**Product: caged motion-sensor toy quadcopter for indoor play**

**Who needs it**
- Children from 8 years up, and families who want to play without learning to steer.
- They toss it into the air. It hovers and backs away from hands and walls, so several people can send it round a room.
- Parents distrust small drones with open blades.

**Goals**
- It catches itself after a gentle toss, also near the end of a charge.
- It reacts to a hand about 100 mm away on any side, and to one below it.
- A band of light round the rim shows from every side in a lit room.
- Three colour versions come from one set of tools.

**Targets**
- Flight time: 5 minutes a charge.
- Size: at most 135 mm across and 45 mm high, to fit our gift carton.
- Mass: at most 50 g.
- A 3 N finger push on the cage from below doesn't bring it into the blades.
- A blocked rotor stops by itself within 0.1 s.
- It survives falls from 1.5 m onto a hard floor.
- The battery can't be reached without a tool. Toy safety to EN 71 and ASTM F963.
- It charges from 5 V USB through the lead that we already pack: a two-pin plug, 1.25 mm pitch.
- Our repair desk can change a propeller with a small screwdriver.

**Volume and cost**
- 200,000 a year.
- At most 7 US dollars ex works, for a shop price near 25.

**Who makes it**
- A contract toy moulder with a hand-assembly line.
- Its moulds take one slide at most. Where the mould halves close on each other, the faces must lean by 3 degrees or more.

The designer's answer:

**What a toss and five minutes ask for**

Mass drives everything. My estimate of the pieces adds up to about 45.4 g, so I size for that. Each rotor then lifts 11.4 gf in hover. A fall from 1.5 m brings 0.0454 × 9.81 × 1.5 = 0.67 J into the cage.

Four 41 mm propellers sweep 5,280 mm². The ideal hover power is 0.445^1.5 / √(2 × 1.2 × 0.00528) = 2.6 W. Small motors and blades waste most of their input, so I plan on 12.2 W from the battery for the motors.

**Blades under the body**

The shafts could point up or down. With shafts up, lift pulls each pressed-on propeller off its shaft. With shafts down, lift pushes the hub against the shaft's end and the motor into the body. No clip or nut is needed, so the shafts point down. The price is a guard floor close under the blades.

The rotors stand on a 45.5 mm square, which leaves 4.5 mm between neighbouring discs. Heights from the ground are: floor bars up to 2.8 mm, blades from 6.5 to 9.7 mm, motor pods from 13 mm and the top hoop at 38 mm.

**Direct drive**

A gear pair would let a small motor turn a larger, slower propeller. But the 135 mm limit admits only about 46 mm, which saves a tenth of the ideal power (41/46). For that, each rotor would need two gears, a second shaft and bearings. The cost aim rules this out.

I press the propellers straight onto brushed 7 × 16 mm coreless motors. Their constant is at most 3.7 V / 6,070 rad/s = 0.61 mN m/A. Hovering should take about 0.53 mN m, against 0.6 rated. Full throttle goes above the rating and is for short climbs. The stalled torque of 2.5 mN m needs only 2.5 / 3.5 = 0.7 N of grip at the can's skin, which four crush ribs in the pod are to supply; whether warm PP keeps that grip has to be tested. The motor's own bushes carry the rotor.

**A cage that leaves its moulds**

A one-piece cage narrows towards both floor and top, so its core couldn't come out, and one slide wouldn't free it. I split it 20.5 mm up. The basket widens upward and the crown narrows upward, so each draws from a plain two-part mould.

The basket is PP, which bends under a knock and comes back. Its side struts lie on a sphere. At the corners that sphere would leave 1.7 mm beside the blade tips; a cone leaning 3.1 degrees leaves nearly 3 mm and lets the mould halves close in the windows. The floor bars are only 1 to 1.2 mm wide but 2.2 mm deep, since depth counts by its cube in bending.

The crown is ABS, for stiffness and colour. Four posts and eight pegs join it to the basket with 0.45 mm of play, which takes up the unlike shrinkage of the two plastics.

**One screw through three pieces**

The body is an X of two moulded shells that meet at 26 mm. At each arm's end one screw passes the upper shell and a tongue of the crown, and bites in the lower shell. Three of the four bosses carry a spigot, so the crown fits one way only.

The lower shell is PP, light and springy round the motors. It has the one slide, for the windows in its front. The upper shell is ABS, so that the black dome can be glued in. Colour sits only in crown and upper shell; a new version changes two pieces.

**Two side beams instead of four**

Four fixed infrared heads would watch four sides at once. I fit two, on opposite arms, and let the craft turn about its upright axis so that the beams sweep the circle. That saves two emitters, receivers and tubes. A third emitter looks down from the middle. All three sit in the same black ABS tube, potted behind with black resin to keep stray light out of the body. Three receivers under the board take the echoes.

**The rim light**

Twelve lamps on a bought flexible strip lie round the basket's top ring. A milky PP ring covers them. Twelve lugs centre it, and four claws lie trapped under the crown's feet, so it needs no fastener.

**Battery, board and leads**

The lithium pouch cell holds 350 mAh, since 250 mAh would fall almost a minute short of the flight time. It gives 25 × 0.35 = 8.75 A. Full throttle should draw about 5.8 A, and the controller caps the duty on a full cell. The cell lies under the board, held by a 3 mm foam pad in a 2.1 mm gap. It is 9.1 mm thick, which puts the body's floor 12.7 mm from the ground, 3 mm above the blades.

One board carries the controller, motion sensor, charger, switch and charge socket. Motor current bypasses the switch. Each motor's current is read on a shunt, and a stall lasting 50 ms shuts off all four.

The leads to the motors, the side emitters and the rim strip run along the hollow arms; the last two kinds pass the motors in a gutter. Motor plugs have two pins, lamp and emitter plugs three, and the cell's plug six, so these three kinds can't be swapped. Strip and emitters share a plug, but use different pairs of pins.

**Assembly and repair**

- Motors go into the lower shell from above, then the propellers are pressed on while the motors' backs can be propped.
- The downward head, cell, foam, board and side heads follow.
- The guard, with strip and light ring on it, is brought up round the propellers and waits 6 mm low while the leads are plugged in.
- Crown and upper shell go on, and four screws close the body.
- The guard rises onto the crown and takes four screws from below. Four gloss film patches finish the tabs.

All eight screws are 1.4 × 6 mm. With the lower four out, the guard still hangs on the strip's lead, which has about 6 mm of slack. To take it off and change a propeller, the upper four come out too, the body opens and the strip is unplugged.

**Check against the brief**

- Flight time: not shown. Lamps, sensors and controller take up to 0.25 A besides the motors. A 250 mAh cell would make the craft 42.5 g and give 0.9 × 0.25 Ah / (3 + 0.25) A = 4.2 minutes. The 350 mAh cell adds 2.6 g and its deeper pocket about 0.3 g, so the motors take 3 × (45.4/42.5)^1.5 = 3.31 A in hover, for 0.9 × 0.35 Ah / 3.56 A = 5.3 minutes. At 50 g it would be only 4.6 minutes, so the finger bars must stay well under the 4.6 g that the mass limit leaves them. This has to be worked out again with the finger bars' mass and cost in lift.
- Size: met, 122.4 mm across the light ring, of 135, and 38 mm high, of 45.
- Mass: to be tested. It is about 45.4 g by my estimate, which leaves 4.6 g for the finger bars; first samples get weighed.
- Catching a toss: to be tested. I estimate 69 gf on a full cell and 54 gf with hot motors on a nearly flat one. That leaves only 54 − 45.4 = 8.6 gf for the finger bars and the catch together, and the body's floor, close above the blades, may cost some of it. If it is too little, larger propellers fit the width limit but need stronger motors: at 46 mm, hovering takes 0.53 × 46/41 = 0.6 mN m, the whole rating. Moulded blades up to 1 mm thick are thicker than I would like.
- Hand at 100 mm: to be tested. A hand between the beams waits for the craft to turn, and the side receivers see only part of the lit spot, and less of it through finger bars. The turning rate and the echo have to be worked out; if the wait is too long, the other two arms need heads too. A hand below meets the third beam, which is also untested.
- Rim light: to be tested. The ring runs all round, but its twelve lamps stand 30 mm apart and close behind it, so they may show as spots. If they do, the strip needs more lamps.
- Three colours: met, as the same two moulds take ABS of each colour.
- 3 N push from below: to be tested; I expect about 4 N before contact.
- Blocked rotor: set to cut off at 50 ms; to be tested.
- Falls: to be tested.
- Battery behind screws: met. EN 71 and ASTM F963: to be tested. A fingertip can pass between the floor's spokes and touch a blade, and soft blades and the stall cut-off alone don't rule out injury. The cage itself must keep fingers out: its floor, sides and open top need bars too close for a child's finger to reach a blade, and their spacing, mass and cost in lift have to be worked out. The model that follows doesn't have these bars yet, and they hold up its release.
- Charge lead: met in pins and pitch, a two-pin socket at 1.25 mm pitch; housing and polarity have to be checked against your lead.
- Propeller change: to be tested. A small screwdriver opens everything, but it takes all eight screws and unplugging the strip, and the hub is a tight press on its shaft, which may need a puller. In that case the hub must get a notch for the screwdriver, as only 13 − 12.6 = 0.4 mm of height is free between it and the pod.
- Moulds: one slide, as allowed. Several windows are drawn to close at 3 to 3.1 degrees, barely the 3 asked, so the tool drawings have to confirm each closing face.
- Cost: not costed; pieces and hand assembly have to be priced at 200,000 a year against the 7 dollars. Direct drive, two side heads, a single slide in all the tools and one screw size serve it.

design.py (build123d, millimetres) builds the pieces and their assembly, and ends with product, the parts list, where each made piece names the folder of its shop programs. Its other words: bodies: what moves as one, the first standing still; joins: how the copies of a body hold; joints: a tree, each at 0 in the pose drawn; holds_by: the pair that keeps a setting, or hand, or load; flexible: thin and springy; stops: copies that meet at the end of a range; cables: drawn only; order: each copy with the way it comes from, and how far; show: about six seconds of the product at work; in_place: wound, tied or threaded where it sits; yearly: how many are made in a year; spec: the ratings, loads, sizes and flows of such a product; drives: what moves each axis; balances: it walks, flies, swims or balances; tolerances: datums, sizes and fits that matter, by piece. Part 1 of 2:

FILE: design.py
"""Caged motion-sensor toy quadcopter: an X body with four inverted rotors in a truss cage."""
import functools
import math

from build123d import *


# ---- Layout: the arms lie on the diagonals, the switch towards -y
ARMS = (45, 135, 225, 315)
SENSOR_ARMS = (135, 315)
LAMP_ARM = 45
RECEIVER_ARMS = tuple((arm + 90) % 360 for arm in SENSOR_ARMS)  # each looks along the beam of the next arm clockwise
SPIGOT_ARMS = (LAMP_ARM, *SENSOR_ARMS)  # the fourth boss is flat, so the crown fits one way only
ROTOR_PITCH = 45.5
MOTOR_R = ROTOR_PITCH / math.sqrt(2)
SCREW_R = 40
SEAM_Z = 26  # where the two shells meet
WALL = 0.9
DRAFT = 0.8
ROUND, ROOT_ROUND = WALL / 2, 0.25  # of inside corners between walls, and at the roots of ribs and pillars
SHUT = 3.1  # the lean of a window's edge where the mould's halves shut on each other
FAN = 22.5  # degrees from the middle of a side to a fan of three struts
SIDES = (0, 90, 180, 270)
FANS = tuple(side + way * FAN for side in SIDES for way in (1, -1))

# ---- Basket
FOOT_H, FOOT_L = 0.6, 5
BAR_W, BAR_H, CROSS_BAR_W, WEB_H = 1, 2.2, 1.2, 0.8  # a floor this deep keeps 4 N off the blades
BAR_SECTION = ((0, 0.2), (0.3, 0), (0.55, 0), (BAR_H, 0.4))  # height, less than the full width
GUARD_R = 23.5
KNOT_R = ROTOR_PITCH / 2 + math.sqrt(GUARD_R**2 - (ROTOR_PITCH / 2) ** 2)  # two guard rings cross here
GUARD_HUB_D, KNOT_D, GUARD_END = 4.4, 2.2, 38  # a guard ring runs into the rim so many degrees from its arm
CENTRE_RING = (7.6, 9.2)
STOOL_R, STOOL_Z, STOOL_BORE = 3.5, 3.4, (1.85, 2.6)  # the cup in which the downward sensor tube stands
RIM_R0, RIM_R1, RIM_GUARD_R, RIM_GUARD_W, RIM_TOP = 51.5, 53, 24.05, 1.15, 2.2
RING_R0, RING_R1, RING_Z0, RING_Z1 = 57.15, 58, 16.3, 20.5
BOWL_R, BOWL_Z = 57, 21.5  # the sphere of the side struts
DRUM_R0 = 56.25  # the foot of the corner struts' cone, which leans by SHUT
BOWL_T, BOWL_Z0, BOWL_Z1, BOWL_BAR = 1, 1, 15.5, 1.9
BLOCK_R0, BLOCK_R1, BLOCK_Z, BLOCK_W, TIE_W = 56.05, 57.5, 14.5, 6.7, 3.4
SIDE_ROOT, CORNER_ROOT = (13, 4.2), (18, 4.5)  # degrees wide, height
POST_R, POST_D, COLUMN_D, COLUMN_Z = 54.7, 2.9, 4.6, 19
POST_Z, GUARD_SCREW_Z, GUARD_HOLE_D, DRIVER_WAY_D = 16.5, 15.3, 1.8, 3.2  # a screw goes up through each column (ISO 273 coarse) into the crown's post
FAN_PEG_R, FAN_PEG_D, FAN_PEG_L, FAN_BOSS_W, FAN_RIB_Z = 56.6, 1.2, 2, 3, 11.2
CAGE_PLAY = 0.45  # across each post and peg, for the unlike shrinkage of crown and basket
LUGS, LUG_R, LUG_W, LUG_T = 12, 60.3, 2, 0.7  # they keep the light ring off the lamps
LEAD_NOTCH_W, LEAD_NOTCH_Z = 2.4, 18.3

# ---- Rim light
GLOW_R, GLOW_Z, GLOW_SECTION, GLOW_T, GLOW_SKIRT_Z, GLOW_LIP = 57.5, 17.65, 3.7, 0.75, 16, 0.2
CLAW_W, CLAW_T, CLAW_Z = 5, 0.7, 19.7  # four claws lie in notches of the seam ring, under the crown's feet
STRIP_W, STRIP_T, STRIP_Z, RIM_LAMPS, RIM_LAMP = 2.7, 0.15, 18.4, 12, (0.7, 1.6, 1.6)

# ---- Crown
HOOP_R, HOOP_Z, HOOP_W, HOOP_H, HOOP_EDGE = 50, 37, 3, 2.1, 1
HOOP_GROOVE = (1.2, 1.15, 70)  # width, depth, degrees
KEY_W, KEY_Z = 1.4, 19.7  # clocks the guard, and holds the lamp strip's tail down
CROWN_R, CROWN_Z, CROWN_T, CROWN_TOP = 58.45, 9, 0.95, 37.3  # the sphere of the struts
STRUT_W = 2.9
FAN_Z, FAN_WEB, PLATE_WEB, WEB_R, WEB_Z = 36.2, 11.5, 5.4, 51.55, 36.55  # the webs in degrees
SIDE_LANDING, PLATE_LANDING, STRUT_FOOT = 3.4, 43.3, (9, 1.2)
FAN_POST_R, FAN_POST_D = 56.3, 2.6
PLATE_TOP_W, PLATE_FOOT_W, PLATE_PROUD = 3, 11.6, 0.08
TAB_Z, TAB_SLOPE, TAB_T, TAB_ROOT_W, TAB_FLARE, TAB_END_R = 28.4, 47, 0.9, 7.7, 26, 49.3
HOOD_W, HOOD_X, HOOD_END_X = 7.6, 43.5, 47
TONGUE_D, TONGUE_T, SPIGOT_D, SPIGOT_H = 4.8, 1.3, 2.8, 0.5
SADDLE_X = 50.4
PATCH_T, PATCH_RIM, PATCH_END_R = 0.2, 0.8, 48.5

# ---- Shells
WAIST = ((0, 17.8, 0), (8, 18.2, 6), (15, 20.4, 30), (19.2, 23.8, 48))  # half a side: x, y, heading
COVER = ((SEAM_Z, 0), (30.1, 0.15), (31.4, 1.5))  # height, inset from the waist
COVER_ROOM = ((SEAM_Z - 1, 0.9), (29.7, 1.05), (30.5, 2))
LAND_Z, LAND_SIDE, LAND_CORNER = 33.4, 12.4, 10.3
TUB_Z, TUB_T, FLOOR_T = 12.7, 0.8, 0.9
TUB = ((TUB_Z, 1.9), (17.5, 0.4), (SEAM_Z, 0))
TUB_ROOM = ((TUB_Z + FLOOR_T, 2.45), (17.75, 1.2), (SEAM_Z + 1, 0.77))
KEEL_R, KEEL_SLOPE = 19.5, 28  # the arms' undersides rise from here
CAP_D, CAP_SHOULDER_Z, CAP_Z, CAP_FLAT_R = 10, 30.2, 32.5, 3.2
CAP_WINDOW_R, CAP_WINDOW_W, CAP_SILL_Z = 2.7, 2.8, 29.5
PIP_R, PIP_D = 29.6, 1.1
EAR_W, EAR_TOP_W, EAR_KNEE_Z, EAR_Z, NOSE_D = 7, 4.4, 28.4, 30.5, 4.9
HEAD_Z, HEAD_RECESS_D = 28.2, 3.1
LAMP_SLOT_RS, LAMP_SLOT = (21.3, 23.6), (2.7, 0.9)
FRAME_W, FRAME_Y0, FRAME_Y1, FRAME_Z, FRAME_NOSE_Z, CHARGE_NOTCH_W, CHARGE_SILL_Z = 6.8, 10.9, 18.2, 33.9, 31.9, 4.8, 29.5
SHOULDER_W, SHOULDER = 11.2, ((12.6, 33.3), (16.5, 31.9), (17.5, 30.8))  # the step on each side of the frame: y, z
SWITCH_NOTCH_W, SWITCH_NOTCH_Z = 4.2, 29.4
DOME_D, DOME_RISE, DOME_T, DOME_FLANGE_D, BEAD_D, BEAD_H = 21, 2.8, 0.9, 22.8, 22.8, 0.3
POD_D, POD_Z, POD_SLOT_W, POD_SLOT_Z, POD_LIP_D, POD_RIB = 9.1, 13, 1.6, 23.3, 4.6, 0.8
GUTTER_D, GUTTER_Z, GUTTER_GATE_W, POD_COLLAR_Z = 8.5, 24.3, 4.4, 23.5  # takes the leads round a motor, just below the seam
RIGGER_W, RIGGER_Z, RIGGER_END = 7, 21.5, 51
BULGE_D, BULGE_Y, EYE_HOLE_D = 8, -13.6, 5.4
VENTS = ((0, 1.9, 19, 22.3), (4.3, 1.9, 18.3, 22.3), (13.7, 1.3, 20.3, 23), (16.2, 1.2, 21, 23))  # in the front, left and right: x, width, sill, top
SIGHT_X, SIGHT_W, SIGHT_Z = 20.4, 7.4, 22.2  # the notch that a side receiver looks through
WELL_D, WELL_Z, PLUG_WAY_W = 6.7, 9.5, 1.8
GATE_X, GATE_RIB = 3.9, (1.6, 1.3)  # a rib down the well takes the gate, clear of the tube's collar
BOSS_D, PILOT_D, SCREW_HOLE_D, SCREW_L = 3.2, 1.1, 1.6, 6  # for 1.4 mm thread-forming screws
PIN_X, PIN_Y, PIN_D, PIN_L, PILLAR_D, PIN_RIB_W = 14.8, 4.9, 1.2, 2, 3.4, 1.6
PLAY, TIGHT, LEAD_IN, GRIP_L = 0.1, 0.05, 0.3, 2.6

# ---- Drives
CAN_D, CAN_L, CAN_Z, END_CAP_D, END_CAP_L = 7, 16, 14, 6.4, 1.4  # 716 coreless motor
SHAFT_D, SHAFT_L = 0.8, 5
CRUSH_RIB_D, CRUSH_RIB_DRAFT = 2, 0.5
CAN_SEAT_D, CAN_SEAT_BAND = 6.83, 0.05  # between the crush ribs, at the pod's lip; plus or minus, for ribs and bore, which one core pin forms
PROP_D, BLADES, BLADE_Z = 41, 3, 8.4
HUB_D, HUB_Z0, HUB_Z1 = 3.4, 6.6, 12.6
HUB_BORE_D, HUB_BORE_BAND = 0.74, 0.03  # pressed on the motor's shaft; plus or minus
BLADE = ((1, 1.2, 1), (5.5, 2.55, 1), (10, 3.55, 0.95), (14.5, 3.8, 0.9))  # radius, half chord, thickness; the middle of the section keeps the 0.7 wall that PP needs
BLADE_TIP = (BLADE[-1], (17.5, 3.3, 0.9), (19.6, 2.05, 0.85), (PROP_D / 2, 0.5, 0.75))
BLADE_PITCH, BLADE_CAMBER, BLADE_EDGE_T = (29, 10), 0.032, 0.25  # degrees at root and tip; the camber line falls by so much x y squared, 6% on the widest chord
AEROFOIL = ((-1, 0), (-0.9, 0.62), (-0.7, 0.95), (-0.2, 1), (0.4, 0.98), (0.7, 0.75), (1, 0))  # a round nose and a fine trailing edge: place on the half chord, share of the thickness
PROP_ANGLES = (56, 112, 7, 81)

# ---- Sensors and electrics
TUBE_Z, TUBE_D, TUBE_SEAT_D, TUBE_SEAT_L, TUBE_L = 25, 5.2, 5.2, 2.75, 10
COLLAR_D, COLLAR_L, TUBE_MOUTH_D = 6, 3, 3.3
TUBE_X, STOOL_SEAT_Z = RIGGER_END - TUBE_SEAT_L, WELL_Z + TUBE_SEAT_L - TUBE_L
LAMP_D, LAMP_L, LAMP_FLANGE_D, LAMP_FLANGE_T, LAMP_PITCH, LAMP_LEAD, LEG = 2.9, 3.9, 3.2, 0.6, 2.54, 3, 0.5  # TSAL4400, T-1 (3 mm) case
RECEIVER, RECEIVER_LENS_D, RECEIVER_LENS_H, RECEIVER_LENS_PITCH = (6.8, 3, 2.2), 2.6, 1, 3.2  # TSOP75238, Heimdall case
SIDE_EYE, DOWN_EYE_Y = (21.2, -1.4), -12.4  # the receivers under the board: along and across an arm, and over the bulge
CELL, CELL_Y, CELL_Z, CELL_PLAY = (25, 20, 9.1), 0.7, 14.3, 0.3  # 912025 pouch
CELL_END = (2, 18, 4.5)  # its protection circuit, taped to the end with the tabs
PACK_L = CELL[0] + CELL_END[0]
PAD = (23, 18, 3)  # covers the pouch's whole flat
BOARD_W, BOARD_T, BOARD_Z, BOARD_CORNER, BOARD_NOTCH = 33, 0.8, 25.5, 1, (2.9, 5.2)
BOARD_EAR_R, BOARD_EAR_W = 25.3, 5  # carries a side receiver
BOARD_TOP = BOARD_Z + BOARD_T
BODY_LAMP_XY = 14.5
SWITCH, SWITCH_Y, KNOB, KNOB_L, THROW = (9, 3.6, 3.5), -14.5, 1.5, 2, 2  # JS102011SAQN slide switch
CHARGE, CHARGE_Y, CHARGE_PITCH = (4.25, 3.2, 4.2), 14.4, 1.25  # PicoBlade 53047-0210
JACK_X, JACK_L, JACK_H, PLUG_H, JACK_PITCH, JACK_WALL, JACK_FLOOR = 9.6, 4.5, 1.4, 1.55, 1.2, 0.4, 0.2  # Pico-EZmate
MOTOR_JACK_Y, RIGGER_JACK_Y, DOWN_JACK_Y = 13, 7.7, -JACK_PITCH / 2
MOTOR_POLES, LAMP_POLES, CELL_POLES = 2, 3, 6  # a plug fits no socket of another kind
MOTOR_WIRE, CELL_WIRE, FINE_WIRE = 0.5, 0.7, 0.4

BASE = (Align.CENTER, Align.CENTER, Align.MIN)
PINS = [(x * PIN_X, y * PIN_Y) for x in (1, -1) for y in (1, -1)]


def tan(degrees):
    return math.tan(math.radians(degrees))


def polar(radius, azimuth, z=0.0):
    return Vector(radius * math.cos(math.radians(azimuth)), radius * math.sin(math.radians(azimuth)), z)


def turned(points, sweep=360, middle=0):
    """The outline of (radius, height) points, turned about z through sweep degrees centred on middle."""
    with BuildPart() as solid:
        with BuildSketch(Plane.XZ.rotated((0, 0, middle - sweep / 2))):
            Polygon(*points, align=None)
        revolve(axis=Axis.Z, revolution_arc=sweep)
    return solid.part


def peg(d, z0, z1, draft=DRAFT):
    """A round of diameter d at z0 that narrows towards z1."""
    return turned([(0, z0), (d / 2, z0), (d / 2 - abs(z1 - z0) * tan(draft), z1), (0, z1)])


def pad(x, y, length, width, z0, z1, draft=DRAFT):
    """A block centred on x, y, of its full size at z0, that narrows towards z1."""
    less = 2 * abs(z1 - z0) * tan(draft)
    with BuildPart() as solid:
        for z, shrink in ((z0, 0), (z1, less)):
            with BuildSketch(Plane.XY.offset(z)), Locations((x, y)):
                Rectangle(length - shrink, width - shrink)
        loft(ruled=True)
    return solid.part


def on_sphere(radius, centre_z, z):
    return math.sqrt(radius**2 - (z - centre_z) ** 2)


def sphere_zone(radius, centre_z, z0, z1, wall=0.0, sweep=360, middle=180):
    """What lies between two heights of a sphere: solid, or a wall of that thickness."""
    heights = (z0, (z0 + z1) / 2, z1)
    outer = [(on_sphere(radius, centre_z, z), z) for z in heights]
    inner = [(on_sphere(radius - wall, centre_z, z) if wall else 0, z) for z in heights]
    with BuildPart() as zone:
        with BuildSketch(Plane.XZ.rotated((0, 0, middle - sweep / 2))):
            with BuildLine():
                ThreePointArc(*outer)
                ThreePointArc(*inner) if wall else Line(inner[0], inner[2])
                Line(outer[0], inner[0])
                Line(outer[2], inner[2])
            make_face()
        revolve(axis=Axis.Z, revolution_arc=sweep)
    return zone.part


def strut(wall, top, foot, top_w, foot_w):
    """The strip of a wall that runs from top down through foot."""
    along = (foot - top).normalized()
    out = Vector((top + foot).X, (top + foot).Y, 0)
    length = (foot - top).length + 3
    with BuildPart() as bar:
        with BuildSketch(Plane(top, x_dir=along, z_dir=out - along * out.dot(along))):
            half = (top_w + (foot_w - top_w) * length / (length - 3)) / 2
            Polygon((0, top_w / 2), (0, -top_w / 2), (length, -half), (length, half), align=None)
        extrude(amount=5, both=True)
        add(wall, mode=Mode.INTERSECT)
    return bar.part


def cradle(x0, x1, d, way):
    """The room of a round of diameter d that lies along x at the sensors' height, open upward (1) or downward (-1)."""
    mouth = d / 2 + 5 * tan(SHUT)
    with BuildPart() as room:
        with BuildSketch(Plane.YZ.offset(x0)):
            with BuildLine():
                ThreePointArc((-d / 2, TUBE_Z), (0, TUBE_Z - way * d / 2), (d / 2, TUBE_Z))
                Polyline((d / 2, TUBE_Z), (mouth, TUBE_Z + way * 5), (-mouth, TUBE_Z + way * 5), (-d / 2, TUBE_Z))
            make_face()
        extrude(amount=x1 - x0)
    return room.part


def blind_hole(d, mouth_z, floor_z):
    """A cored hole: a lead-in, a parallel seat, and draft from there to its floor."""
    way, depth = math.copysign(1, floor_z - mouth_z), abs(floor_z - mouth_z)
    seat = min(LEAD_IN + GRIP_L, depth - 0.1)
    return turned([(0, mouth_z), (d / 2 + LEAD_IN / 2, mouth_z), (d / 2, mouth_z + way * LEAD_IN), (d / 2, mouth_z + way * seat), (d / 2 - (depth - seat) * tan(DRAFT), floor_z), (0, floor_z)])


def pin(d, root_z, tip_z, point=0.12):
    """A locating pin whose tip narrows by point a side, as a lead-in."""
    way = math.copysign(1, tip_z - root_z)
    return turned([(0, root_z), (d / 2, root_z), (d / 2, tip_z - way * 2.5 * point), (d / 2 - point, tip_z), (0, tip_z)])


# ---------------------------------------------------------------- cage
def bowl_point(azimuth, z):
    return polar(on_sphere(BOWL_R - BOWL_T / 2, BOWL_Z, z), azimuth, z)


def drum_r(z):
    return DRUM_R0 + (z - BOWL_Z0) * tan(SHUT)


def drum_wall(z1, sweep):
    return turned([(DRUM_R0 - BOWL_T, BOWL_Z0), (DRUM_R0, BOWL_Z0), (drum_r(z1), z1), (drum_r(z1) - BOWL_T, z1)], sweep, 45)


@functools.cache
def basket_diagonals():
    """The four slanting struts of one quarter: two run to the middle of a side, two to a corner."""
    bowl = sphere_zone(BOWL_R, BOWL_Z, BOWL_Z0, BOWL_Z1, BOWL_T, 90, 0)
    drum, drum_mid = drum_wall(BOWL_Z1, 90), drum_r(BLADE_Z) - BOWL_T / 2
    sides = [strut(bowl, bowl_point(way * (FAN - 1), BOWL_Z1), bowl_point(way * 2, RIM_TOP), BOWL_BAR, BOWL_BAR) for way in (1, -1)]
    corners = [strut(drum, polar(drum_mid, 45 + way * (FAN - 1), BOWL_Z1), polar(drum_mid, 45 + way * 6.5, RIM_TOP), BOWL_BAR, BOWL_BAR) for way in (1, -1)]
    return sides + corners


def bar_section(width, middle=0.0):
    """A floor bar's outline: it narrows upward and downward from the parting line."""
    side = [((width - less) / 2, FOOT_H + z) for z, less in BAR_SECTION]
    return [(middle + x, z) for x, z in side] + [(middle - x, z) for x, z in side[::-1]]


def floor_bar(start, end, width=BAR_W):
    along = (end - start).normalized()
    with BuildPart() as bar:
        with BuildSketch(Plane(start, x_dir=(-along.Y, along.X, 0), z_dir=along)):
            Polygon(*bar_section(width), align=None)
        extrude(amount=(end - start).length)
    return bar.part


def floor_quarter():
    """The floor under the rotor on +x: two arcs of its guard ring, three spokes, and one bar of the cross."""
    hub, knot_angle = Vector(MOTOR_R, 0), (polar(KNOT_R, 45) - Vector(MOTOR_R, 0)).get_angle(Vector(1, 0))
    with BuildPart() as floor:
        for way in (1, -1):
            with Locations(hub):
                add(turned(bar_section(BAR_W, GUARD_R), knot_angle - GUARD_END, way * (knot_angle + GUARD_END) / 2))
            add(floor_bar(hub, polar(KNOT_R, way * 45)))
        add(floor_bar(hub, hub + Vector(GUARD_R + 0.2, 0)))
        add(floor_bar(polar(STOOL_R - 0.4, 45), polar(KNOT_R, 45), CROSS_BAR_W))
        with Locations(hub, polar(KNOT_R, 45)):
            add(peg(KNOT_D, FOOT_H, FOOT_H + BAR_H, 0))
        with Locations(hub):
            add(peg(GUARD_HUB_D, FOOT_H, FOOT_H + WEB_H, 0))
    return floor.part


def stool_bore():
    """Flares, so that the downward beam doesn't graze it."""
    return turned([(0, FOOT_H), (STOOL_BORE[1], FOOT_H), (STOOL_BORE[0], STOOL_SEAT_Z), (0, STOOL_SEAT_Z)])


def driver_way():
    """Under a column on +x: the way for its screw and the driver, open outward."""
    with BuildPart() as way:
        with BuildSketch(Plane.XY.offset(GUARD_SCREW_Z)), Locations((POST_R + 2, 0)):
            SlotCenterToCenter(4, DRIVER_WAY_D)
        extrude(amount=-GUARD_SCREW_Z, taper=-0.6)
    return way.part


def fan_boss():
    """The wall round a fan's socket on +x: a pad on the struts' junction, and a rib that runs out into the upright strut."""
    with BuildPart() as boss:
        for width, foot_z in ((FAN_BOSS_W, BLOCK_Z), (BOWL_BAR + 0.1, FAN_RIB_Z)):
            inner = on_sphere(BOWL_R - BOWL_T, BOWL_Z, foot_z) + 0.02
            add(pad(inner + BOWL_T * 0.45, 0, BOWL_T * 0.9, width, foot_z, RING_Z1, 0.6))
    return boss.part


@functools.cache
def make_basket():
    with BuildPart() as quarter:
        bowl = sphere_zone(BOWL_R, BOWL_Z, BOWL_Z0, BOWL_Z1, BOWL_T, 90, 0)
        add(basket_diagonals())
        # the fans' uprights narrow downward, as the windows beside them are formed from below
        for azimuth in (FAN, -FAN):
            add(strut(bowl, bowl_point(azimuth, BOWL_Z1), bowl_point(azimuth, BOWL_Z0), BOWL_BAR + 0.4, BOWL_BAR))
        add(strut(drum_wall(BOWL_Z1, 90), polar(drum_r(BOWL_Z1), 45, BOWL_Z1), polar(DRUM_R0, 45, BOWL_Z0), BOWL_BAR, BOWL_BAR + 0.4))
        add(sphere_zone(BOWL_R, BOWL_Z, BOWL_Z0, SIDE_ROOT[1], BOWL_T, SIDE_ROOT[0], 0))
        add(drum_wall(CORNER_ROOT[1], CORNER_ROOT[0]))
        # screw column in the middle of the side; its cheeks run down to the rim, which leaves no undercut
        with BuildPart():
            with Locations((POST_R, 0)):
                add(peg(COLUMN_D + 0.4, BOWL_Z0, COLUMN_Z, 0.65))
            add(sphere_zone(BOWL_R, BOWL_Z, BOWL_Z0, RING_Z1), mode=Mode.INTERSECT)
        # blocks that tie the struts to the seam ring
        block_r, block_t = (BLOCK_R0 + BLOCK_R1) / 2, BLOCK_R1 - BLOCK_R0
        add(pad(block_r - 0.1, 0, block_t - 0.2, TIE_W, RING_Z0, COLUMN_Z - 0.1))
        for azimuth, width, top in ((FAN, BLOCK_W, RING_Z1), (-FAN, BLOCK_W, RING_Z1), (45, BOWL_BAR - 0.5, RING_Z1)):
            add(pad(block_r, 0, block_t, min(width, TIE_W), RING_Z0, top).rotate(Axis.Z, azimuth))
            add(pad(BLOCK_R0 + 0.2, 0, 0.6, width + 0.45, BLOCK_Z, RING_Z0).rotate(Axis.Z, azimuth))
            add(turned([(BLOCK_R0 + 0.3, BLOCK_Z), (BLOCK_R1 - 0.5, BLOCK_Z), (BLOCK_R1 - 0.2, RING_Z0), (BLOCK_R0 + 0.3, RING_Z0)], math.degrees((width + 0.2) / BLOCK_R1), azimuth))
        for azimuth in (FAN, -FAN):
            add(fan_boss().rotate(Axis.Z, azimuth))
        add(pad(MOTOR_R + RIM_GUARD_R - 0.8, 0, 1.1, FOOT_L, FOOT_H, 0, 10).rotate(Axis.Z, 45))

    with BuildPart() as basket:
        # floor: a guard ring on three spokes under each rotor, and a cross through the centre rings
        with PolarLocations(0, 4, 45):
            add(floor_quarter())
        add(turned([(CENTRE_RING[0], FOOT_H), (CENTRE_RING[1], FOOT_H), (CENTRE_RING[1], FOOT_H + WEB_H), (CENTRE_RING[0], FOOT_H + WEB_H)]))
        cup = TUBE_D / 2 + PLAY
        add(turned([(0, FOOT_H), (STOOL_R, FOOT_H), (STOOL_R, STOOL_Z), (cup + LEAD_IN, STOOL_Z), (cup, STOOL_Z - 2 * LEAD_IN), (cup, STOOL_SEAT_Z), (0, STOOL_SEAT_Z)]))
        add(stool_bore(), mode=Mode.SUBTRACT)
        # floor rim, which swells round the guard rings
        with BuildSketch(Plane.XY.offset(FOOT_H)):
            for rim, guard, mode in ((RIM_R1, RIM_GUARD_R, Mode.ADD), (RIM_R0, RIM_GUARD_R - RIM_GUARD_W, Mode.SUBTRACT)):
                Circle(rim, mode=mode)
                with PolarLocations(MOTOR_R, 4, 45):
                    Circle(guard, mode=mode)
        extrude(amount=RIM_TOP - FOOT_H)
        with PolarLocations(0, 4):
            add(quarter.part)
        # seam ring, with the lugs that centre the light ring and the notches for its claws
        add(turned([(RING_R0, RING_Z0), (RING_R1 + 0.05, RING_Z0), (RING_R1, RING_Z1), (RING_R0 + 0.05, RING_Z1)]))
        with PolarLocations(0, LUGS):
            add(turned([(RING_R1 - 0.5, RING_Z0), (LUG_R, RING_Z0), (LUG_R, RING_Z0 + 0.4), (LUG_R - 0.3, RING_Z0 + LUG_T), (RING_R1 - 0.5, RING_Z0 + LUG_T)], math.degrees(LUG_W / LUG_R)))
        with PolarLocations(RING_R1 - 0.4, 4):
            add(pad(0, 0, 2, CLAW_W + 4 * PLAY, RING_Z1, CLAW_Z), mode=Mode.SUBTRACT)
        # the columns' sockets take the crown's posts before the pegs reach theirs
        socket = (POST_D + CAGE_PLAY) / 2
        with PolarLocations(POST_R, 4):
            add(turned([(0, GUARD_SCREW_Z), (GUARD_HOLE_D / 2, GUARD_SCREW_Z), (GUARD_HOLE_D / 2, POST_Z), (socket, POST_Z), (socket, COLUMN_Z - 0.5), (socket + 0.15, COLUMN_Z), (0, COLUMN_Z)]), mode=Mode.SUBTRACT)
        with PolarLocations(0, 4):
            add(driver_way(), mode=Mode.SUBTRACT)
        with Locations([polar(FAN_PEG_R, azimuth) for azimuth in FANS]):
            add(blind_hole(FAN_PEG_D + CAGE_PLAY, RING_Z1, RING_Z1 - FAN_PEG_L - 0.6), mode=Mode.SUBTRACT)
        add(pad(RING_R0, 0, 4, LEAD_NOTCH_W, RING_Z1, LEAD_NOTCH_Z).rotate(Axis.Z, LAMP_ARM), mode=Mode.SUBTRACT)
    return basket.part


def make_light_ring():
    """A quarter round with a straight skirt, which leaves no undercut."""
    inside, root = GLOW_SECTION - GLOW_T, RING_R1 - 0.1
    with BuildPart() as ring:
        with BuildSketch(Plane.XZ.rotated((0, 0, LAMP_ARM))), Locations((GLOW_R, GLOW_Z)):
            Circle(GLOW_SECTION)
            Circle(inside, mode=Mode.SUBTRACT)
            Polygon((GLOW_LIP, 0), (6, 0), (6, 6), (GLOW_LIP, 6), align=None, mode=Mode.INTERSECT)
            drop = GLOW_Z - GLOW_SKIRT_Z
            Polygon((inside, 0), (inside + drop * tan(DRAFT), -drop), (GLOW_SECTION + drop * tan(DRAFT), -drop), (GLOW_SECTION, 0), align=None)
        revolve(axis=Axis.Z)
        back, top = RING_R0 - PLAY, CLAW_Z + CLAW_T
        claw = [(back - CLAW_T, COLUMN_Z + PLAY), (back - 0.2, COLUMN_Z + PLAY), (back, CLAW_Z), (RING_R1 - 0.05, CLAW_Z), (RING_R1 + 0.9, RING_Z1 + 0.1), (root, RING_Z1 + 0.4), (root - 0.3, top), (back - CLAW_T, top)]
        with PolarLocations(0, 4):
            add(turned(claw, math.degrees(CLAW_W / RING_R1)))
    return ring.part


def make_lamp_strip():
    r = RING_R1 + 0.05
    with BuildPart() as strip:
        add(turned([(r, STRIP_Z - STRIP_W / 2), (r + STRIP_T, STRIP_Z - STRIP_W / 2), (r + STRIP_T, STRIP_Z + STRIP_W / 2), (r, STRIP_Z + STRIP_W / 2)]))
        with Locations((0, 0, STRIP_Z)), PolarLocations(r + STRIP_T / 2 + RIM_LAMP[0] / 2, RIM_LAMPS):
            Box(*RIM_LAMP)
        # the tail with the solder pads lies in the seam ring's notch
        with Locations(Rot(0, 0, LAMP_ARM) * Pos(RING_R1 - 0.5, 0, LEAD_NOTCH_Z + 0.7)):
            Box(1.2, LEAD_NOTCH_W - 0.3, 1)
    return strip.part


def crown_point(azimuth, z):
    return polar(on_sphere(CROWN_R - CROWN_T / 2, CROWN_Z, z), azimuth, z)


def web_r(z):
    return WEB_R + (WEB_Z - z) * tan(SHUT)


def crown_wall(z1=CROWN_TOP, sweep=120, middle=FAN):
    return sphere_zone(CROWN_R, CROWN_Z, RING_Z1, z1, CROWN_T, sweep, middle)


@functools.cache
def crown_diagonals():
    """The four slanting struts of one quarter: from each fan, one runs to the middle of the side and one to a plate."""
    return [strut(crown_wall(middle=0), crown_point(way * FAN, FAN_Z), crown_point(way * landing, RING_Z1), STRUT_W, STRUT_W) for way in (1, -1) for landing in (SIDE_LANDING, PLATE_LANDING)]


TAB_PLANE = Plane((SCREW_R, 0, TAB_Z), x_dir=(1, 0, tan(TAB_SLOPE)), z_dir=(-tan(TAB_SLOPE), 0, 1))


def under_tab(depth):
    """All that lies deeper than this under a tab's face."""
    with BuildPart() as below:
        with Locations(TAB_PLANE.offset(-depth - 20)):
            Box(80, 40, 40)
    return below.part


def sensor_notch():
    return cradle(POST_R - 2, RING_R1 + 1, TUBE_D + 2 * PLAY, -1)


def crown_tab():
    """One inward tab, along +x: a sloping plate on a hood that covers the outrigger, and a tongue for the body screw."""
    reach = TAB_END_R - SCREW_R
    with BuildPart() as tab:
        with BuildSketch(Plane.XY.offset(SEAM_Z)):
            Polygon(*[(SCREW_R + x, way * (TAB_ROOT_W / 2 + x * tan(TAB_FLARE))) for x, way in ((0, 1), (0, -1), (reach, -1), (reach, 1))], align=None)
            Circle(TAB_END_R, mode=Mode.INTERSECT)
        extrude(amount=HOOP_Z + HOOP_H / 2 - 0.3 - SEAM_Z)
        add(under_tab(0), mode=Mode.INTERSECT)
        add(under_tab(TAB_T), mode=Mode.SUBTRACT)
        with BuildPart():
            with BuildSketch(Plane.YZ.offset(SCREW_R)):
                Polygon((-HOOD_W / 2, SEAM_Z), (HOOD_W / 2, SEAM_Z), (HOOD_W / 2 + 0.15, HOOP_Z), (-HOOD_W / 2 - 0.15, HOOP_Z), align=None)
            extrude(amount=HOOP_R - SCREW_R)
            add(under_tab(TAB_T / 2), mode=Mode.INTERSECT)
            add(turned([(0, SEAM_Z), (HOOD_END_X, SEAM_Z), (HOOP_R - 0.4, HOOP_Z), (0, HOOP_Z)], 30), mode=Mode.INTERSECT)
            add(pad(HOOD_X + 10, 0, 20, HOOD_W - 2 * WALL, SEAM_Z, HOOP_Z + 1), mode=Mode.SUBTRACT)
        with Locations((SCREW_R, 0)):
            add(pin(TONGUE_D, SEAM_Z, SEAM_Z + TONGUE_T, 0.2))
            add(peg(NOSE_D + 0.4, HOOP_Z, SEAM_Z + TONGUE_T, 0.6), mode=Mode.SUBTRACT)
            add(peg(SCREW_HOLE_D, SEAM_Z, HEAD_Z, 0), mode=Mode.SUBTRACT)
    return tab.part


def saddle():
    """Hangs from the hoop and holds a sensor tube down."""
    with BuildPart() as web:
        add(pad(SADDLE_X, 0, WALL + 0.3, HOOD_W - WALL, HOOP_Z - 0.6, SEAM_Z))
        add(cradle(SADDLE_X - 1, SADDLE_X + 1, TUBE_SEAT_D + PLAY, -1), mode=Mode.SUBTRACT)
    return web.part


def hoop_groove():
    """Cores the hoop from below, from one tab to the next."""
    width, depth, sweep = HOOP_GROOVE
    with BuildPart() as groove:
        with BuildSketch(Plane.XZ.rotated((0, 0, -sweep / 2))), Locations((HOOP_R - 0.1, HOOP_Z - HOOP_H / 2)):
            RectangleRounded(width, 2 * depth, 0.35)
        revolve(axis=Axis.Z, revolution_arc=sweep)
    return groove.part


@functools.cache
def make_crown():
    with BuildPart() as quarter:
        add(crown_diagonals())
        for azimuth in (0, FAN, -FAN):
            add(strut(crown_wall(), crown_point(azimuth, CROWN_TOP), crown_point(azimuth, RING_Z1), STRUT_W, STRUT_W + 0.45))
        plate_wall = sphere_zone(CROWN_R + PLATE_PROUD, CROWN_Z, RING_Z1, CROWN_TOP, CROWN_T + 2 * PLATE_PROUD, 30, 45)
        add(strut(plate_wall, crown_point(45, CROWN_TOP), crown_point(45, RING_Z1), PLATE_TOP_W, PLATE_FOOT_W))
        add(crown_wall(RING_Z1 + STRUT_FOOT[1], STRUT_FOOT[0], 0))
        # a web under the hoop at each fan, and one that fills the undercut beside each plate
        with BuildPart():
            for azimuth in (FAN, -FAN):
                add(crown_wall(CROWN_TOP, FAN_WEB, azimuth))
            add(crown_wall(CROWN_TOP, PLATE_WEB, 45))
            add(peg(2 * web_r(RING_Z1), RING_Z1, CROWN_TOP + 1, SHUT), mode=Mode.INTERSECT)
        # round posts behind the upright struts: the middle one takes a guard screw, the others end in pegs
        with BuildPart():
            with Locations((POST_R, 0)):
                add(peg(POST_D + 0.3, FAN_Z - 2, COLUMN_Z, 0.55))
            with Locations([polar(FAN_POST_R, azimuth) for azimuth in (FAN, -FAN)]):
                add(peg(FAN_POST_D + 0.2, FAN_Z - 2, RING_Z1, 0.6))
            add(sphere_zone(CROWN_R - CROWN_T / 2, CROWN_Z, COLUMN_Z - 1, CROWN_TOP), mode=Mode.INTERSECT)
        with Locations((POST_R, 0)):
            add(pin(POST_D, COLUMN_Z, POST_Z, LEAD_IN))
            add(blind_hole(PILOT_D, POST_Z, GUARD_SCREW_Z + SCREW_L + 1.5), mode=Mode.SUBTRACT)
        with Locations([polar(FAN_PEG_R, azimuth) for azimuth in (FAN, -FAN)]):
            add(pin(FAN_PEG_D, RING_Z1, RING_Z1 - FAN_PEG_L, LEAD_IN))
        add(crown_tab().rotate(Axis.Z, 45))

    with BuildPart() as crown:
        with BuildSketch(Plane.XZ), Locations((HOOP_R, HOOP_Z)):
            RectangleRounded(HOOP_W, HOOP_H, HOOP_EDGE)
        revolve(axis=Axis.Z)
        with PolarLocations(0, 4):
            add(hoop_groove(), mode=Mode.SUBTRACT)
        with PolarLocations(0, 4):
            add(quarter.part)
        add(pad(RING_R0 - 0.4, 0, WALL, KEY_W, RING_Z1, KEY_Z).rotate(Axis.Z, LAMP_ARM))
        with Locations([polar(SCREW_R, arm) for arm in SPIGOT_ARMS]):
            add(blind_hole(SPIGOT_D + 2 * PLAY, SEAM_Z, SEAM_Z + SPIGOT_H), mode=Mode.SUBTRACT)
        for arm in SENSOR_ARMS:
            add(saddle().rotate(Axis.Z, arm))
            add(sensor_notch().rotate(Axis.Z, arm), mode=Mode.SUBTRACT)
    return crown.part


def make_patch():
    """Glossy film, flat; x runs up the tab from the screw."""
    stretch = math.hypot(1, tan(TAB_SLOPE))
    root, tip = 0.7, PATCH_END_R - SCREW_R - 0.5
    half = [TAB_ROOT_W / 2 + x * tan(TAB_FLARE) - PATCH_RIM for x in (root, tip)]
    nose = NOSE_D / 2 + 0.3
    with BuildPart() as patch:
        with BuildSketch() as outline:
            with BuildLine():
                Line((root * stretch, half[0]), (tip * stretch, half[1]))
                ThreePointArc((tip * stretch, half[1]), ((PATCH_END_R - SCREW_R) * stretch, 0), (tip * stretch, -half[1]))
                Polyline((tip * stretch, -half[1]), (root * stretch, -half[0]), (root * stretch, -nose))
                ThreePointArc((root * stretch, -nose), (nose * stretch + 0.1, 0), (root * stretch, nose))
                Line((root * stretch, nose), (root * stretch, half[0]))
            make_face()
            fillet(outline.vertices().group_by(Axis.X)[-1], 1.2)
        extrude(amount=PATCH_T)
    return patch.part


# ---------------------------------------------------------------- body
def star(z, side, heading):
    """A four-armed outline at height z, from half of the side that faces +y."""
    points = [Vector(-x, y, z) for x, y in side[:0:-1]] + [Vector(x, y, z) for x, y in side]
    edge = Edge.make_spline(points, [polar(1, -heading), polar(1, heading)])
    tip = Edge.make_line(points[-1], (points[-1].Y, points[-1].X, z))
    return Face(Wire([e.rotate(Axis.Z, -90 * k) for k in range(4) for e in (edge, tip)]))


def waist(z, inset):
    side = [(x + inset * math.sin(math.radians(a)), y - inset * math.cos(math.radians(a))) for x, y, a in WAIST]
    return star(z, side, WAIST[-1][2])


def land(z, inset):
    """The bulging square round the dome; its corners start the ridges of the arms."""
    x1, drop = LAND_CORNER - inset - 0.1, LAND_SIDE - LAND_CORNER - 0.1
    return star(z, [(x1 * f, LAND_SIDE - inset - drop * f * f) for f in (0, 0.37, 0.7, 1)], -math.degrees(math.atan(2 * drop / x1)))


def between(outer, inner, share):
    return [[a + (b - a) * share for a, b in zip(*pair)] for pair in zip(outer, inner)]


@functools.cache
def cover_form(depth):
    """The upper shell's X as a solid: depth 0 is its skin, 1 the room inside."""
    with BuildPart() as form:
        loft([waist(*row) for row in between(COVER, COVER_ROOM, depth)] + [land(LAND_Z - depth * WALL, depth * 0.2)], ruled=True)
    return form.part


def cap_form(depth):
    """A motor cap as a solid, on its own axis: depth 0 is its skin, 1 the room inside."""
    t, r = depth * WALL, CAP_D / 2
    with BuildPart() as form:
        with BuildSketch(Plane.XZ):
            with BuildLine():
                Polyline((0, CAP_Z - t), (0, SEAM_Z - depth), (r - t, SEAM_Z - depth), (r - t - 0.08, CAP_SHOULDER_Z - t / 3))
                shoulder = TangentArc((r - t - 0.08, CAP_SHOULDER_Z - t / 3), (CAP_FLAT_R - t * 0.6, CAP_Z - 0.3 - t), tangent=(-0.02, 1))
                TangentArc((0, CAP_Z - t), shoulder @ 1, tangent=(1, 0))
            make_face()
        revolve(axis=Axis.Z)
    return form.part.rotate(Axis.Z, 20)


@functools.cache
def cover_openings():
    """The upper shell's windows and recesses that open upward."""
    with BuildPart() as arm:
        with BuildSketch(Plane.XY.offset(CAP_SILL_Z)), Locations((MOTOR_R, 0)):
            with PolarLocations(CAP_WINDOW_R + 2, 2, 90):
                RectangleRounded(4, CAP_WINDOW_W - 0.1, 1)
        extrude(amount=5, taper=-SHUT)
        with BuildSketch(Plane.XY.offset(CAP_SHOULDER_Z - 0.2)), Locations((MOTOR_R + CAP_WINDOW_R + 0.75, 0)):
            RectangleRounded(1.4, CAP_WINDOW_W - 0.7, 0.55)
        extrude(amount=3, taper=-SHUT)
        with BuildSketch(Plane.XY.offset(CAP_SHOULDER_Z - 0.2)), Locations([(r, 0) for r in LAMP_SLOT_RS]):
            SlotOverall(*LAMP_SLOT, rotation=90)
        extrude(amount=5, taper=-SHUT)
        add(pad(MOTOR_R + CAP_D / 2, 0, 3, CAP_WINDOW_W - 0.9, CAP_Z + 1, EAR_Z + 0.1))  # the outer window's rim ends flat, not in a knife edge
        with Locations((SCREW_R, 0)):
            add(peg(HEAD_RECESS_D, LAND_Z, HEAD_Z))
            add(peg(SCREW_HOLE_D, SEAM_Z + TONGUE_T, HEAD_Z, 0))
    with BuildPart() as openings:
        with PolarLocations(0, 4, 45):
            add(arm.part)
    return openings.part


def charge_notch():
    return pad(0, FRAME_Y0 + 1 + 4, CHARGE_NOTCH_W + 0.1, 8.1, LAND_Z + 1, CHARGE_SILL_Z)


def ear_room():
    """Under an ear: the room for the crown's tongue."""
    with BuildPart() as room:
        add(pad((MOTOR_R + SCREW_R) / 2 + 2, 0, SCREW_R - MOTOR_R + 2, TONGUE_D + 2 * PLAY, SEAM_Z + TONGUE_T, SEAM_Z - 1, -SHUT))
        fillet(room.edges().filter_by(Axis.X).group_by(Axis.Z)[-1], ROUND)
    return room.part


def switch_notch():
    return pad(0, -WAIST[0][1], SWITCH_NOTCH_W + 0.3, 3, SEAM_Z - 1, SWITCH_NOTCH_Z, SHUT)


def pillar(x, y, width, z0, z1):
    """A D-shaped pillar for a board pin, run into the side wall; it narrows towards z1."""
    with BuildPart() as solid:
        with BuildSketch(Plane.XY.offset(z1)), Locations((x + math.copysign(2, x), y)):
            SlotCenterToCenter(4, width)
        extrude(amount=z0 - z1, taper=-0.6)
    return solid.part


def motor_stops():
    """In a cap: a peg that takes the motor's thrust, and four ribs that centre its end."""
    with BuildPart() as stops:
        with PolarLocations(END_CAP_D / 2 + 0.7, 4, 45):
            add(pad(0, 0, 1.4, WALL, CAP_Z, CAN_Z + CAN_L - END_CAP_L + 0.2))
        add(cap_form(0.5), mode=Mode.INTERSECT)
        add(peg(END_CAP_D + 1.2, CAN_Z + CAN_L - END_CAP_L, CAN_Z + CAN_L - 0.5, 40), mode=Mode.SUBTRACT)
        add(peg(1.6, CAP_Z - WALL / 2, CAN_Z + CAN_L + 2 * PLAY))
    return stops.part


@functools.cache
def make_upper_shell():
    with BuildPart() as arm_end:
        with Locations((MOTOR_R, 0)):
            add(cap_form(0))
        with BuildSketch(Plane.YZ.offset(MOTOR_R + 2)):
            half = [(EAR_W / 2, SEAM_Z), (EAR_W / 2 - 0.05, EAR_KNEE_Z), (EAR_TOP_W / 2, EAR_Z)]
            Polygon(*half, *[(-y, z) for y, z in half[::-1]], align=None)
        extrude(amount=SCREW_R - PLAY - MOTOR_R - 2)
        fillet(arm_end.edges(Select.NEW).filter_by_position(Axis.Z, SEAM_Z + 0.1, CAP_Z), ROUND)
        with Locations((SCREW_R, 0)):
            add(peg(NOSE_D, SEAM_Z + TONGUE_T, EAR_Z - 0.2))
        with Locations((PIP_R, 0, CAP_Z - 0.5)):
            Sphere(PIP_D / 2)

    with BuildPart() as shell:
        add(cover_form(0))
        with PolarLocations(0, 4, 45):
            add(arm_end.part)
        fillet(shell.edges(Select.NEW).filter_by_position(Axis.Z, SEAM_Z + 1, CAP_SILL_Z), ROUND)
        # the frame round the charge socket
        with BuildPart():
            with BuildSketch(Plane.YZ) as cheek:
                Polygon((FRAME_Y0, SEAM_Z), (FRAME_Y1, SEAM_Z), (FRAME_Y1 - 0.1, FRAME_NOSE_Z), (FRAME_Y0, FRAME_Z + 0.6), align=None)
                fillet(cheek.vertices().sort_by_distance((FRAME_Y1, FRAME_NOSE_Z))[0], 1)
            extrude(amount=FRAME_W, both=True)
            add(pad(0, FRAME_Y1, FRAME_W + 0.2, 2 * FRAME_Y1, SEAM_Z, FRAME_Z), mode=Mode.INTERSECT)
        with BuildPart():
            with BuildSketch(Plane.YZ):
                Polygon(*SHOULDER, (SHOULDER[-1][0] + 0.03, CHARGE_SILL_Z), (SHOULDER[0][0], CHARGE_SILL_Z), align=None)
            extrude(amount=SHOULDER_W, both=True)
            add(pad(0, FRAME_Y1, SHOULDER_W + 0.2, 2 * FRAME_Y1, SEAM_Z, FRAME_Z), mode=Mode.INTERSECT)
        add(turned([(0, LAND_Z - 0.1), (BEAD_D / 2, LAND_Z - 0.1), (BEAD_D / 2 - 0.45, LAND_Z + BEAD_H), (0, LAND_Z + BEAD_H)]))
        add(cover_form(1), mode=Mode.SUBTRACT)
        with PolarLocations(MOTOR_R, 4, 45):
            add(cap_form(1), mode=Mode.SUBTRACT)
            add(motor_stops())
        with PolarLocations(0, 4, 45):
            add(ear_room(), mode=Mode.SUBTRACT)
        # pillars that hold the board down and take the lower shell's pins
        with BuildPart():
            for x, y in PINS:
                add(pillar(x, y, PILLAR_D, LAND_Z, BOARD_TOP))
            add(cover_form(0.5), mode=Mode.INTERSECT)
        fillet(shell.edges(Select.NEW).filter_by_position(Axis.Z, BOARD_TOP + 1, LAND_Z), ROOT_ROUND)
        with Locations(PINS):
            add(blind_hole(PIN_D + 2 * PLAY, BOARD_TOP, COVER[2][0] - 1), mode=Mode.SUBTRACT)
        add(cover_openings(), mode=Mode.SUBTRACT)
        add(charge_notch(), mode=Mode.SUBTRACT)
        add(switch_notch(), mode=Mode.SUBTRACT)
        add(peg(DOME_D + PLAY, LAND_Z - 2, LAND_Z + 1, 0), mode=Mode.SUBTRACT)
    return shell.part


def make_dome():
    """Polished black cap; z = 0 is the flange's shoulder."""
    r = DOME_D / 2
    with BuildPart() as dome:
        with BuildSketch(Plane.XZ) as section:
            with BuildLine():
                TangentArc((0, WALL + DOME_RISE), (r - 0.03, WALL + 0.1), tangent=(1, 0))
                Polyline((r - 0.03, WALL + 0.1), (r, 0), (DOME_FLANGE_D / 2, 0), (DOME_FLANGE_D / 2, -DOME_T), (r - DOME_T, -DOME_T), (r - DOME_T - 0.05, WALL - 0.5))
                TangentArc((0, WALL + DOME_RISE - DOME_T), (r - DOME_T - 0.05, WALL - 0.5), tangent=(1, 0))
                Line((0, WALL + DOME_RISE - DOME_T), (0, WALL + DOME_RISE))
            make_face()
            fillet(section.vertices().sort_by_distance((r - DOME_T, WALL - 0.5))[0], DOME_T / 2)
        revolve(axis=Axis.Z)
    return dome.part


@functools.cache
def tub_form(depth):
    """The lower shell's X and its front bulge as a solid: depth 0 is its skin, 1 the room inside."""
    z, keel = TUB_Z + depth * FLOOR_T, KEEL_R + depth * 0.2
    with BuildPart() as form:
        loft([waist(*row) for row in between(TUB, TUB_ROOM, depth)], ruled=True)
        add(turned([(0, z - 1), (keel - 1 / tan(KEEL_SLOPE), z - 1), (keel + 20, z + 20 * tan(KEEL_SLOPE)), (keel + 20, SEAM_Z + 5), (0, SEAM_Z + 5)]), mode=Mode.INTERSECT)
        with Locations((0, BULGE_Y)):
            add(peg(BULGE_D - 2 * depth * TUB_T, SEAM_Z + depth, z, 0.6))
    return form.part


def rigger_form(depth):
    """An outrigger along +x as a solid: depth 0 is its skin, 1 the channel inside."""
    t = depth * TUB_T
    return pad((MOTOR_R + RIGGER_END - t) / 2, 0, RIGGER_END - t - MOTOR_R, RIGGER_W - 2 * t, SEAM_Z + depth, RIGGER_Z + depth * FLOOR_T)


def tube_cradle():
    return cradle(RIGGER_END - 2, RIGGER_END + 1, TUBE_SEAT_D - TIGHT, 1)


def pod_slots():
    """Two slots that cool the can and let the pod spring; they widen downward."""
    with BuildPart() as slots:
        with PolarLocations(0, 2, 90):
            add(pad(CAN_D / 2 + 1, 0, 3, POD_SLOT_W + 0.7, POD_Z - 1, POD_SLOT_Z, SHUT))
    return slots.part


def vents():
    with BuildPart() as windows:
        with BuildSketch(Plane.XZ.offset(-BULGE_Y + 2)):
            for x, width, sill, top in VENTS:
                with Locations([(at, (sill + top) / 2) for at in sorted({x, -x})]):
                    RectangleRounded(width, top - sill, 0.3)
        extrude(amount=7, taper=-0.6)
    return windows.part


def sight_notch():
    """In the clockwise flank of the arm along +x."""
    return pad(SIGHT_X, -6, SIGHT_W, 7.6, SEAM_Z + 0.5, SIGHT_Z, 3)

def gutter(more=0.0):
    """The leads' way round a can, with a gate to the arm and one to the outrigger."""
    with BuildPart() as way:
        add(peg(GUTTER_D + more, SEAM_Z + 0.5, GUTTER_Z - more / 2))
        add(pad(0, 0, CAP_D + 0.5, GUTTER_GATE_W + more, SEAM_Z + 0.5, GUTTER_Z - more / 2))
    return way.part


def well_bore():
    """A tapered seat that takes the downward sensor tube; a slot through its shoulder passes the emitter's plug."""
    seat, step_z, floor_z = (TUBE_SEAT_D - TIGHT) / 2, WELL_Z + TUBE_SEAT_L, TUB_Z + FLOOR_T
    taper = TUBE_SEAT_L / 2 * tan(DRAFT)
    with BuildPart() as bore:
        add(peg(2 * (seat - taper), step_z, floor_z))
        add(pad(0, 0, PLUG_WAY_W, WELL_D, step_z, floor_z), mode=Mode.INTERSECT)
        add(turned([(0, WELL_Z), (seat + 0.2, WELL_Z), (seat + taper, WELL_Z + LEAD_IN), (seat - taper, step_z), (seat - 0.22, step_z), (seat - 0.3, floor_z), (0, floor_z)]))
    return bore.part


def can_bore():
    """A drafted bore with a lip at the bottom and four crush ribs that grip the can."""
    r = CAN_D / 2 + 0.06
    with BuildPart() as bore:
        add(turned([(0, POD_Z), (POD_LIP_D / 2, POD_Z), (POD_LIP_D / 2 + 0.1, CAN_Z), (r, CAN_Z), (r + 0.17, GUTTER_Z - 0.4), (r + 0.3, GUTTER_Z), (0, GUTTER_Z)]))
        with PolarLocations((CAN_SEAT_D + CRUSH_RIB_D) / 2, 4, 45):
            add(peg(CRUSH_RIB_D, CAN_Z, GUTTER_Z - 0.6, CRUSH_RIB_DRAFT), mode=Mode.SUBTRACT)
    return bore.part


@functools.cache
def make_lower_shell():
    floor_z = TUB_Z + FLOOR_T
    with BuildPart() as pod:
        add(peg(POD_D, SEAM_Z, POD_Z))
        with GridLocations(POD_SLOT_W + POD_RIB + 0.4, POD_D - 1, 2, 2):
            add(pad(0, 0, POD_RIB + 0.2, 1.6, SEAM_Z, CAN_Z, 0.6))

    with BuildPart() as shell:
        add(tub_form(0))
        add(peg(WELL_D + 0.1, TUB_Z, WELL_Z))
        add(pad(GATE_X, 0, *GATE_RIB, TUB_Z, WELL_Z))
        with PolarLocations(MOTOR_R, 4, 45):
            add(turned([(0, POD_COLLAR_Z - 1), (POD_D / 2 - 0.3, POD_COLLAR_Z - 1), (CAP_D / 2 - 0.04, POD_COLLAR_Z), (CAP_D / 2, SEAM_Z), (0, SEAM_Z)]))
        add(tub_form(1), mode=Mode.SUBTRACT)
        with PolarLocations(0, 4, 45):
            add(rigger_form(0))
            add(rigger_form(1), mode=Mode.SUBTRACT)
            add(tube_cradle(), mode=Mode.SUBTRACT)
        # inside the arms and outriggers the pods are drafted for the core
        with BuildPart():
            with PolarLocations(MOTOR_R, 4, 45):
                add(peg(POD_D + 0.4, TUB_Z + 3, SEAM_Z))
            add(tub_form(0.5).fuse(*[rigger_form(0.5).rotate(Axis.Z, arm) for arm in ARMS]), mode=Mode.INTERSECT)
        with PolarLocations(MOTOR_R, 4, 45):
            add(pod.part)
            add(can_bore(), mode=Mode.SUBTRACT)
            add(pod_slots(), mode=Mode.SUBTRACT)
            add(gutter(), mode=Mode.SUBTRACT)
        for arm in ARMS:
            top = SEAM_Z + SPIGOT_H * (arm in SPIGOT_ARMS)
            with Locations(polar(SCREW_R, arm)):
                add(peg(BOSS_D, SEAM_Z, RIGGER_Z + TUB_T / 2, -1.5))
                if arm in SPIGOT_ARMS:
                    add(pin(SPIGOT_D, SEAM_Z, top, 0.15))
                add(blind_hole(PILOT_D, top, RIGGER_Z - 0.1), mode=Mode.SUBTRACT)
        for arm in RECEIVER_ARMS:
            add(sight_notch().rotate(Axis.Z, arm), mode=Mode.SUBTRACT)
        # pillars and pins for the board, and the rails and stops of the cell's pocket
        with BuildPart():
            for x, y in PINS:
                add(pillar(x, y, PIN_RIB_W, TUB_Z, BOARD_Z))
            add(tub_form(0.5), mode=Mode.INTERSECT)
        with Locations(PINS):
            add(pin(PIN_D, BOARD_Z, BOARD_TOP + PIN_L))
        for way in (1, -1):
            add(pad(0, CELL_Y + way * 6.5, CELL[0] - 2, 1.2, floor_z - 0.2, CELL_Z))
            for side in (1, -1):
                add(pad(side * 7, CELL_Y + way * (CELL[1] / 2 + CELL_PLAY + WALL / 2), 4, WALL, floor_z - 0.2, CELL_Z + 2))
                add(pad(side * (PACK_L / 2 + CELL_PLAY + WALL / 2), way * (PIN_Y + 0.6), WALL, 5, floor_z - 0.2, CELL_Z + 4.5))
        add(well_bore(), mode=Mode.SUBTRACT)
        # the downward receiver looks through the floor, which lies deep enough to shade it
        with Locations((0, (BULGE_Y + DOWN_EYE_Y) / 2)):
            add(blind_hole(EYE_HOLE_D, floor_z + 0.01, TUB_Z - 0.1), mode=Mode.SUBTRACT)
        add(vents(), mode=Mode.SUBTRACT)
    return shell.part


# ---------------------------------------------------------------- drives
def camber_z(x, y):
    """The height of the camber line of a clockwise blade along +x; its edge towards -y leads."""
    root, tip = (tan(pitch) for pitch in BLADE_PITCH)
    return BLADE_Z - y * (root + (tip - root) * (x - BLADE[0][0]) / (PROP_D / 2 - BLADE[0][0])) - BLADE_CAMBER * y**2


def shaft_bore():
    return blind_hole(HUB_BORE_D, HUB_Z1, CAN_Z - SHAFT_L)


def blade_part(sections):
    with BuildPart() as blade:
        for x, half, thickness in sections:
            foil = [(at * half, BLADE_EDGE_T + (thickness - BLADE_EDGE_T) * share) for at, share in AEROFOIL]
            with BuildSketch(Plane.YZ.offset(x)):
                with BuildLine():
                    faces = [Edge.make_spline([Vector(y, camber_z(x, y) + way * t / 2) for y, t in foil], parameters=[at for at, _ in AEROFOIL]) for way in (1, -1)]
                    add(faces)
                    Line(faces[0] @ 0, faces[1] @ 0)
                    Line(faces[0] @ 1, faces[1] @ 1)
                make_face()
        loft()
    return blade.part


@functools.cache
def make_propeller_cw():
    with BuildPart() as propeller:
        add(turned([(0, HUB_Z0), (HUB_D / 2 - 0.7, HUB_Z0), (HUB_D / 2, HUB_Z0 + 0.5), (HUB_D / 2, BLADE_Z + 1.4), (HUB_D / 2 - 0.4, HUB_Z1), (0, HUB_Z1)]))
        with PolarLocations(0, BLADES):
            add(blade_part(BLADE) + blade_part(BLADE_TIP))
        add(shaft_bore(), mode=Mode.SUBTRACT)
    return propeller.part


def make_propeller_ccw():
    with BuildPart() as propeller:
        add(make_propeller_cw())
        mirror(about=Plane.XZ, mode=Mode.REPLACE)
    return propeller.part


def make_motor():
    """The can with its end cap; z = 0 is the front face, and the leads leave towards -x."""
    with BuildPart() as motor:
        Cylinder(CAN_D / 2, CAN_L - END_CAP_L, align=BASE)
        chamfer(motor.edges().sort_by(Axis.Z)[0], LEAD_IN)
        Cylinder(END_CAP_D / 2, CAN_L, align=BASE)
        Cylinder(1, 0.6, align=(Align.CENTER, Align.CENTER, Align.MAX))
        with Locations((0, 0, -0.6)):
            Cylinder(SHAFT_D / 2 + 0.02, CAN_L - END_CAP_L, align=BASE, mode=Mode.SUBTRACT)
    return motor.part


def make_motor_shaft():
    with BuildPart() as shaft:
        with Locations((0, 0, -SHAFT_L)):
            Cylinder(SHAFT_D / 2, SHAFT_L + CAN_L - END_CAP_L - 0.65, align=BASE)
        chamfer(shaft.edges().sort_by(Axis.Z)[0], 0.1)
    return shaft.part


# ---------------------------------------------------------------- sensors and electrics
def make_sensor_tube():
    """z = 0 is the back; the emitter's flange stops on a shoulder level with the collar."""
    seat, collar, bore, back = TUBE_SEAT_D / 2, TUBE_SEAT_L + COLLAR_L, (LAMP_D + PLAY) / 2, (LAMP_FLANGE_D + PLAY) / 2
    with BuildPart() as tube:
        with BuildSketch(Plane.XZ):
            Polygon((back + 0.1, 0), (seat - 0.15, 0), (seat, LEAD_IN), (seat, TUBE_SEAT_L), (COLLAR_D / 2, TUBE_SEAT_L), (COLLAR_D / 2 - 0.03, collar), (TUBE_D / 2, collar),
                    (TUBE_D / 2 - 0.06, TUBE_L - 0.2), (TUBE_D / 2 - 0.25, TUBE_L), (TUBE_MOUTH_D / 2, TUBE_L), (bore, TUBE_SEAT_L), (back, TUBE_SEAT_L), (back, LEAD_IN), align=None)
        revolve(axis=Axis.Z)
    return tube.part


def make_infrared_lamp():
    """A 3 mm emitter with cropped legs; z = 0 is the flange's shoulder."""
    with BuildPart() as lamp:
        Cylinder(LAMP_D / 2, LAMP_L, align=BASE)
        fillet(lamp.edges().sort_by(Axis.Z)[-1], LAMP_D / 2 - 0.05)
        with Locations((0, 0, -LAMP_FLANGE_T)):
            Cylinder(LAMP_FLANGE_D / 2, LAMP_FLANGE_T, align=BASE)
        with Locations((0, 0, -LAMP_FLANGE_T - LAMP_LEAD)), GridLocations(1, LAMP_PITCH, 1, 2):
            Box(LEG, LEG, LAMP_LEAD, align=BASE)
    return lamp.part


def make_light_stop():
    """Black resin that fills a tube behind its emitter, so that no light gets back into the body."""
    with BuildPart() as stop:
        with BuildSketch():
            Circle((LAMP_FLANGE_D + PLAY) / 2 - 0.01)
            with GridLocations(1, LAMP_PITCH, 1, 2):
                Rectangle(LEG, LEG, mode=Mode.SUBTRACT)
        extrude(amount=TUBE_SEAT_L - LAMP_FLANGE_T)
    return stop.part


def make_receiver():
    """Surface-mount case with two lenses towards +z; it is soldered on its back or on its side."""
    r = RECEIVER_LENS_D / 2
    with BuildPart() as receiver:
        with BuildSketch(Plane.XZ):
            with BuildLine():
                TangentArc((0, RECEIVER[2] + RECEIVER_LENS_H), (r, RECEIVER[2]), tangent=(1, 0))
                Polyline((r, RECEIVER[2]), (0, RECEIVER[2]), (0, RECEIVER[2] + RECEIVER_LENS_H))
            make_face()
        lens = revolve(axis=Axis.Z, mode=Mode.PRIVATE)
        Box(*RECEIVER, align=BASE)
        with GridLocations(RECEIVER_LENS_PITCH, 1, 2, 1):
            add(lens)
    return receiver.part


def make_cell():
    """Centred on its whole length, with the protection circuit towards +x."""
    with BuildPart() as cell:
        with Locations((-CELL_END[0] / 2, 0)):
            Box(*CELL, align=BASE)
        fillet(cell.edges().filter_by(Axis.X), 1.5)
        with Locations((CELL[0] / 2, 0, CELL[2] / 2)):
            Box(*CELL_END)
    return cell.part
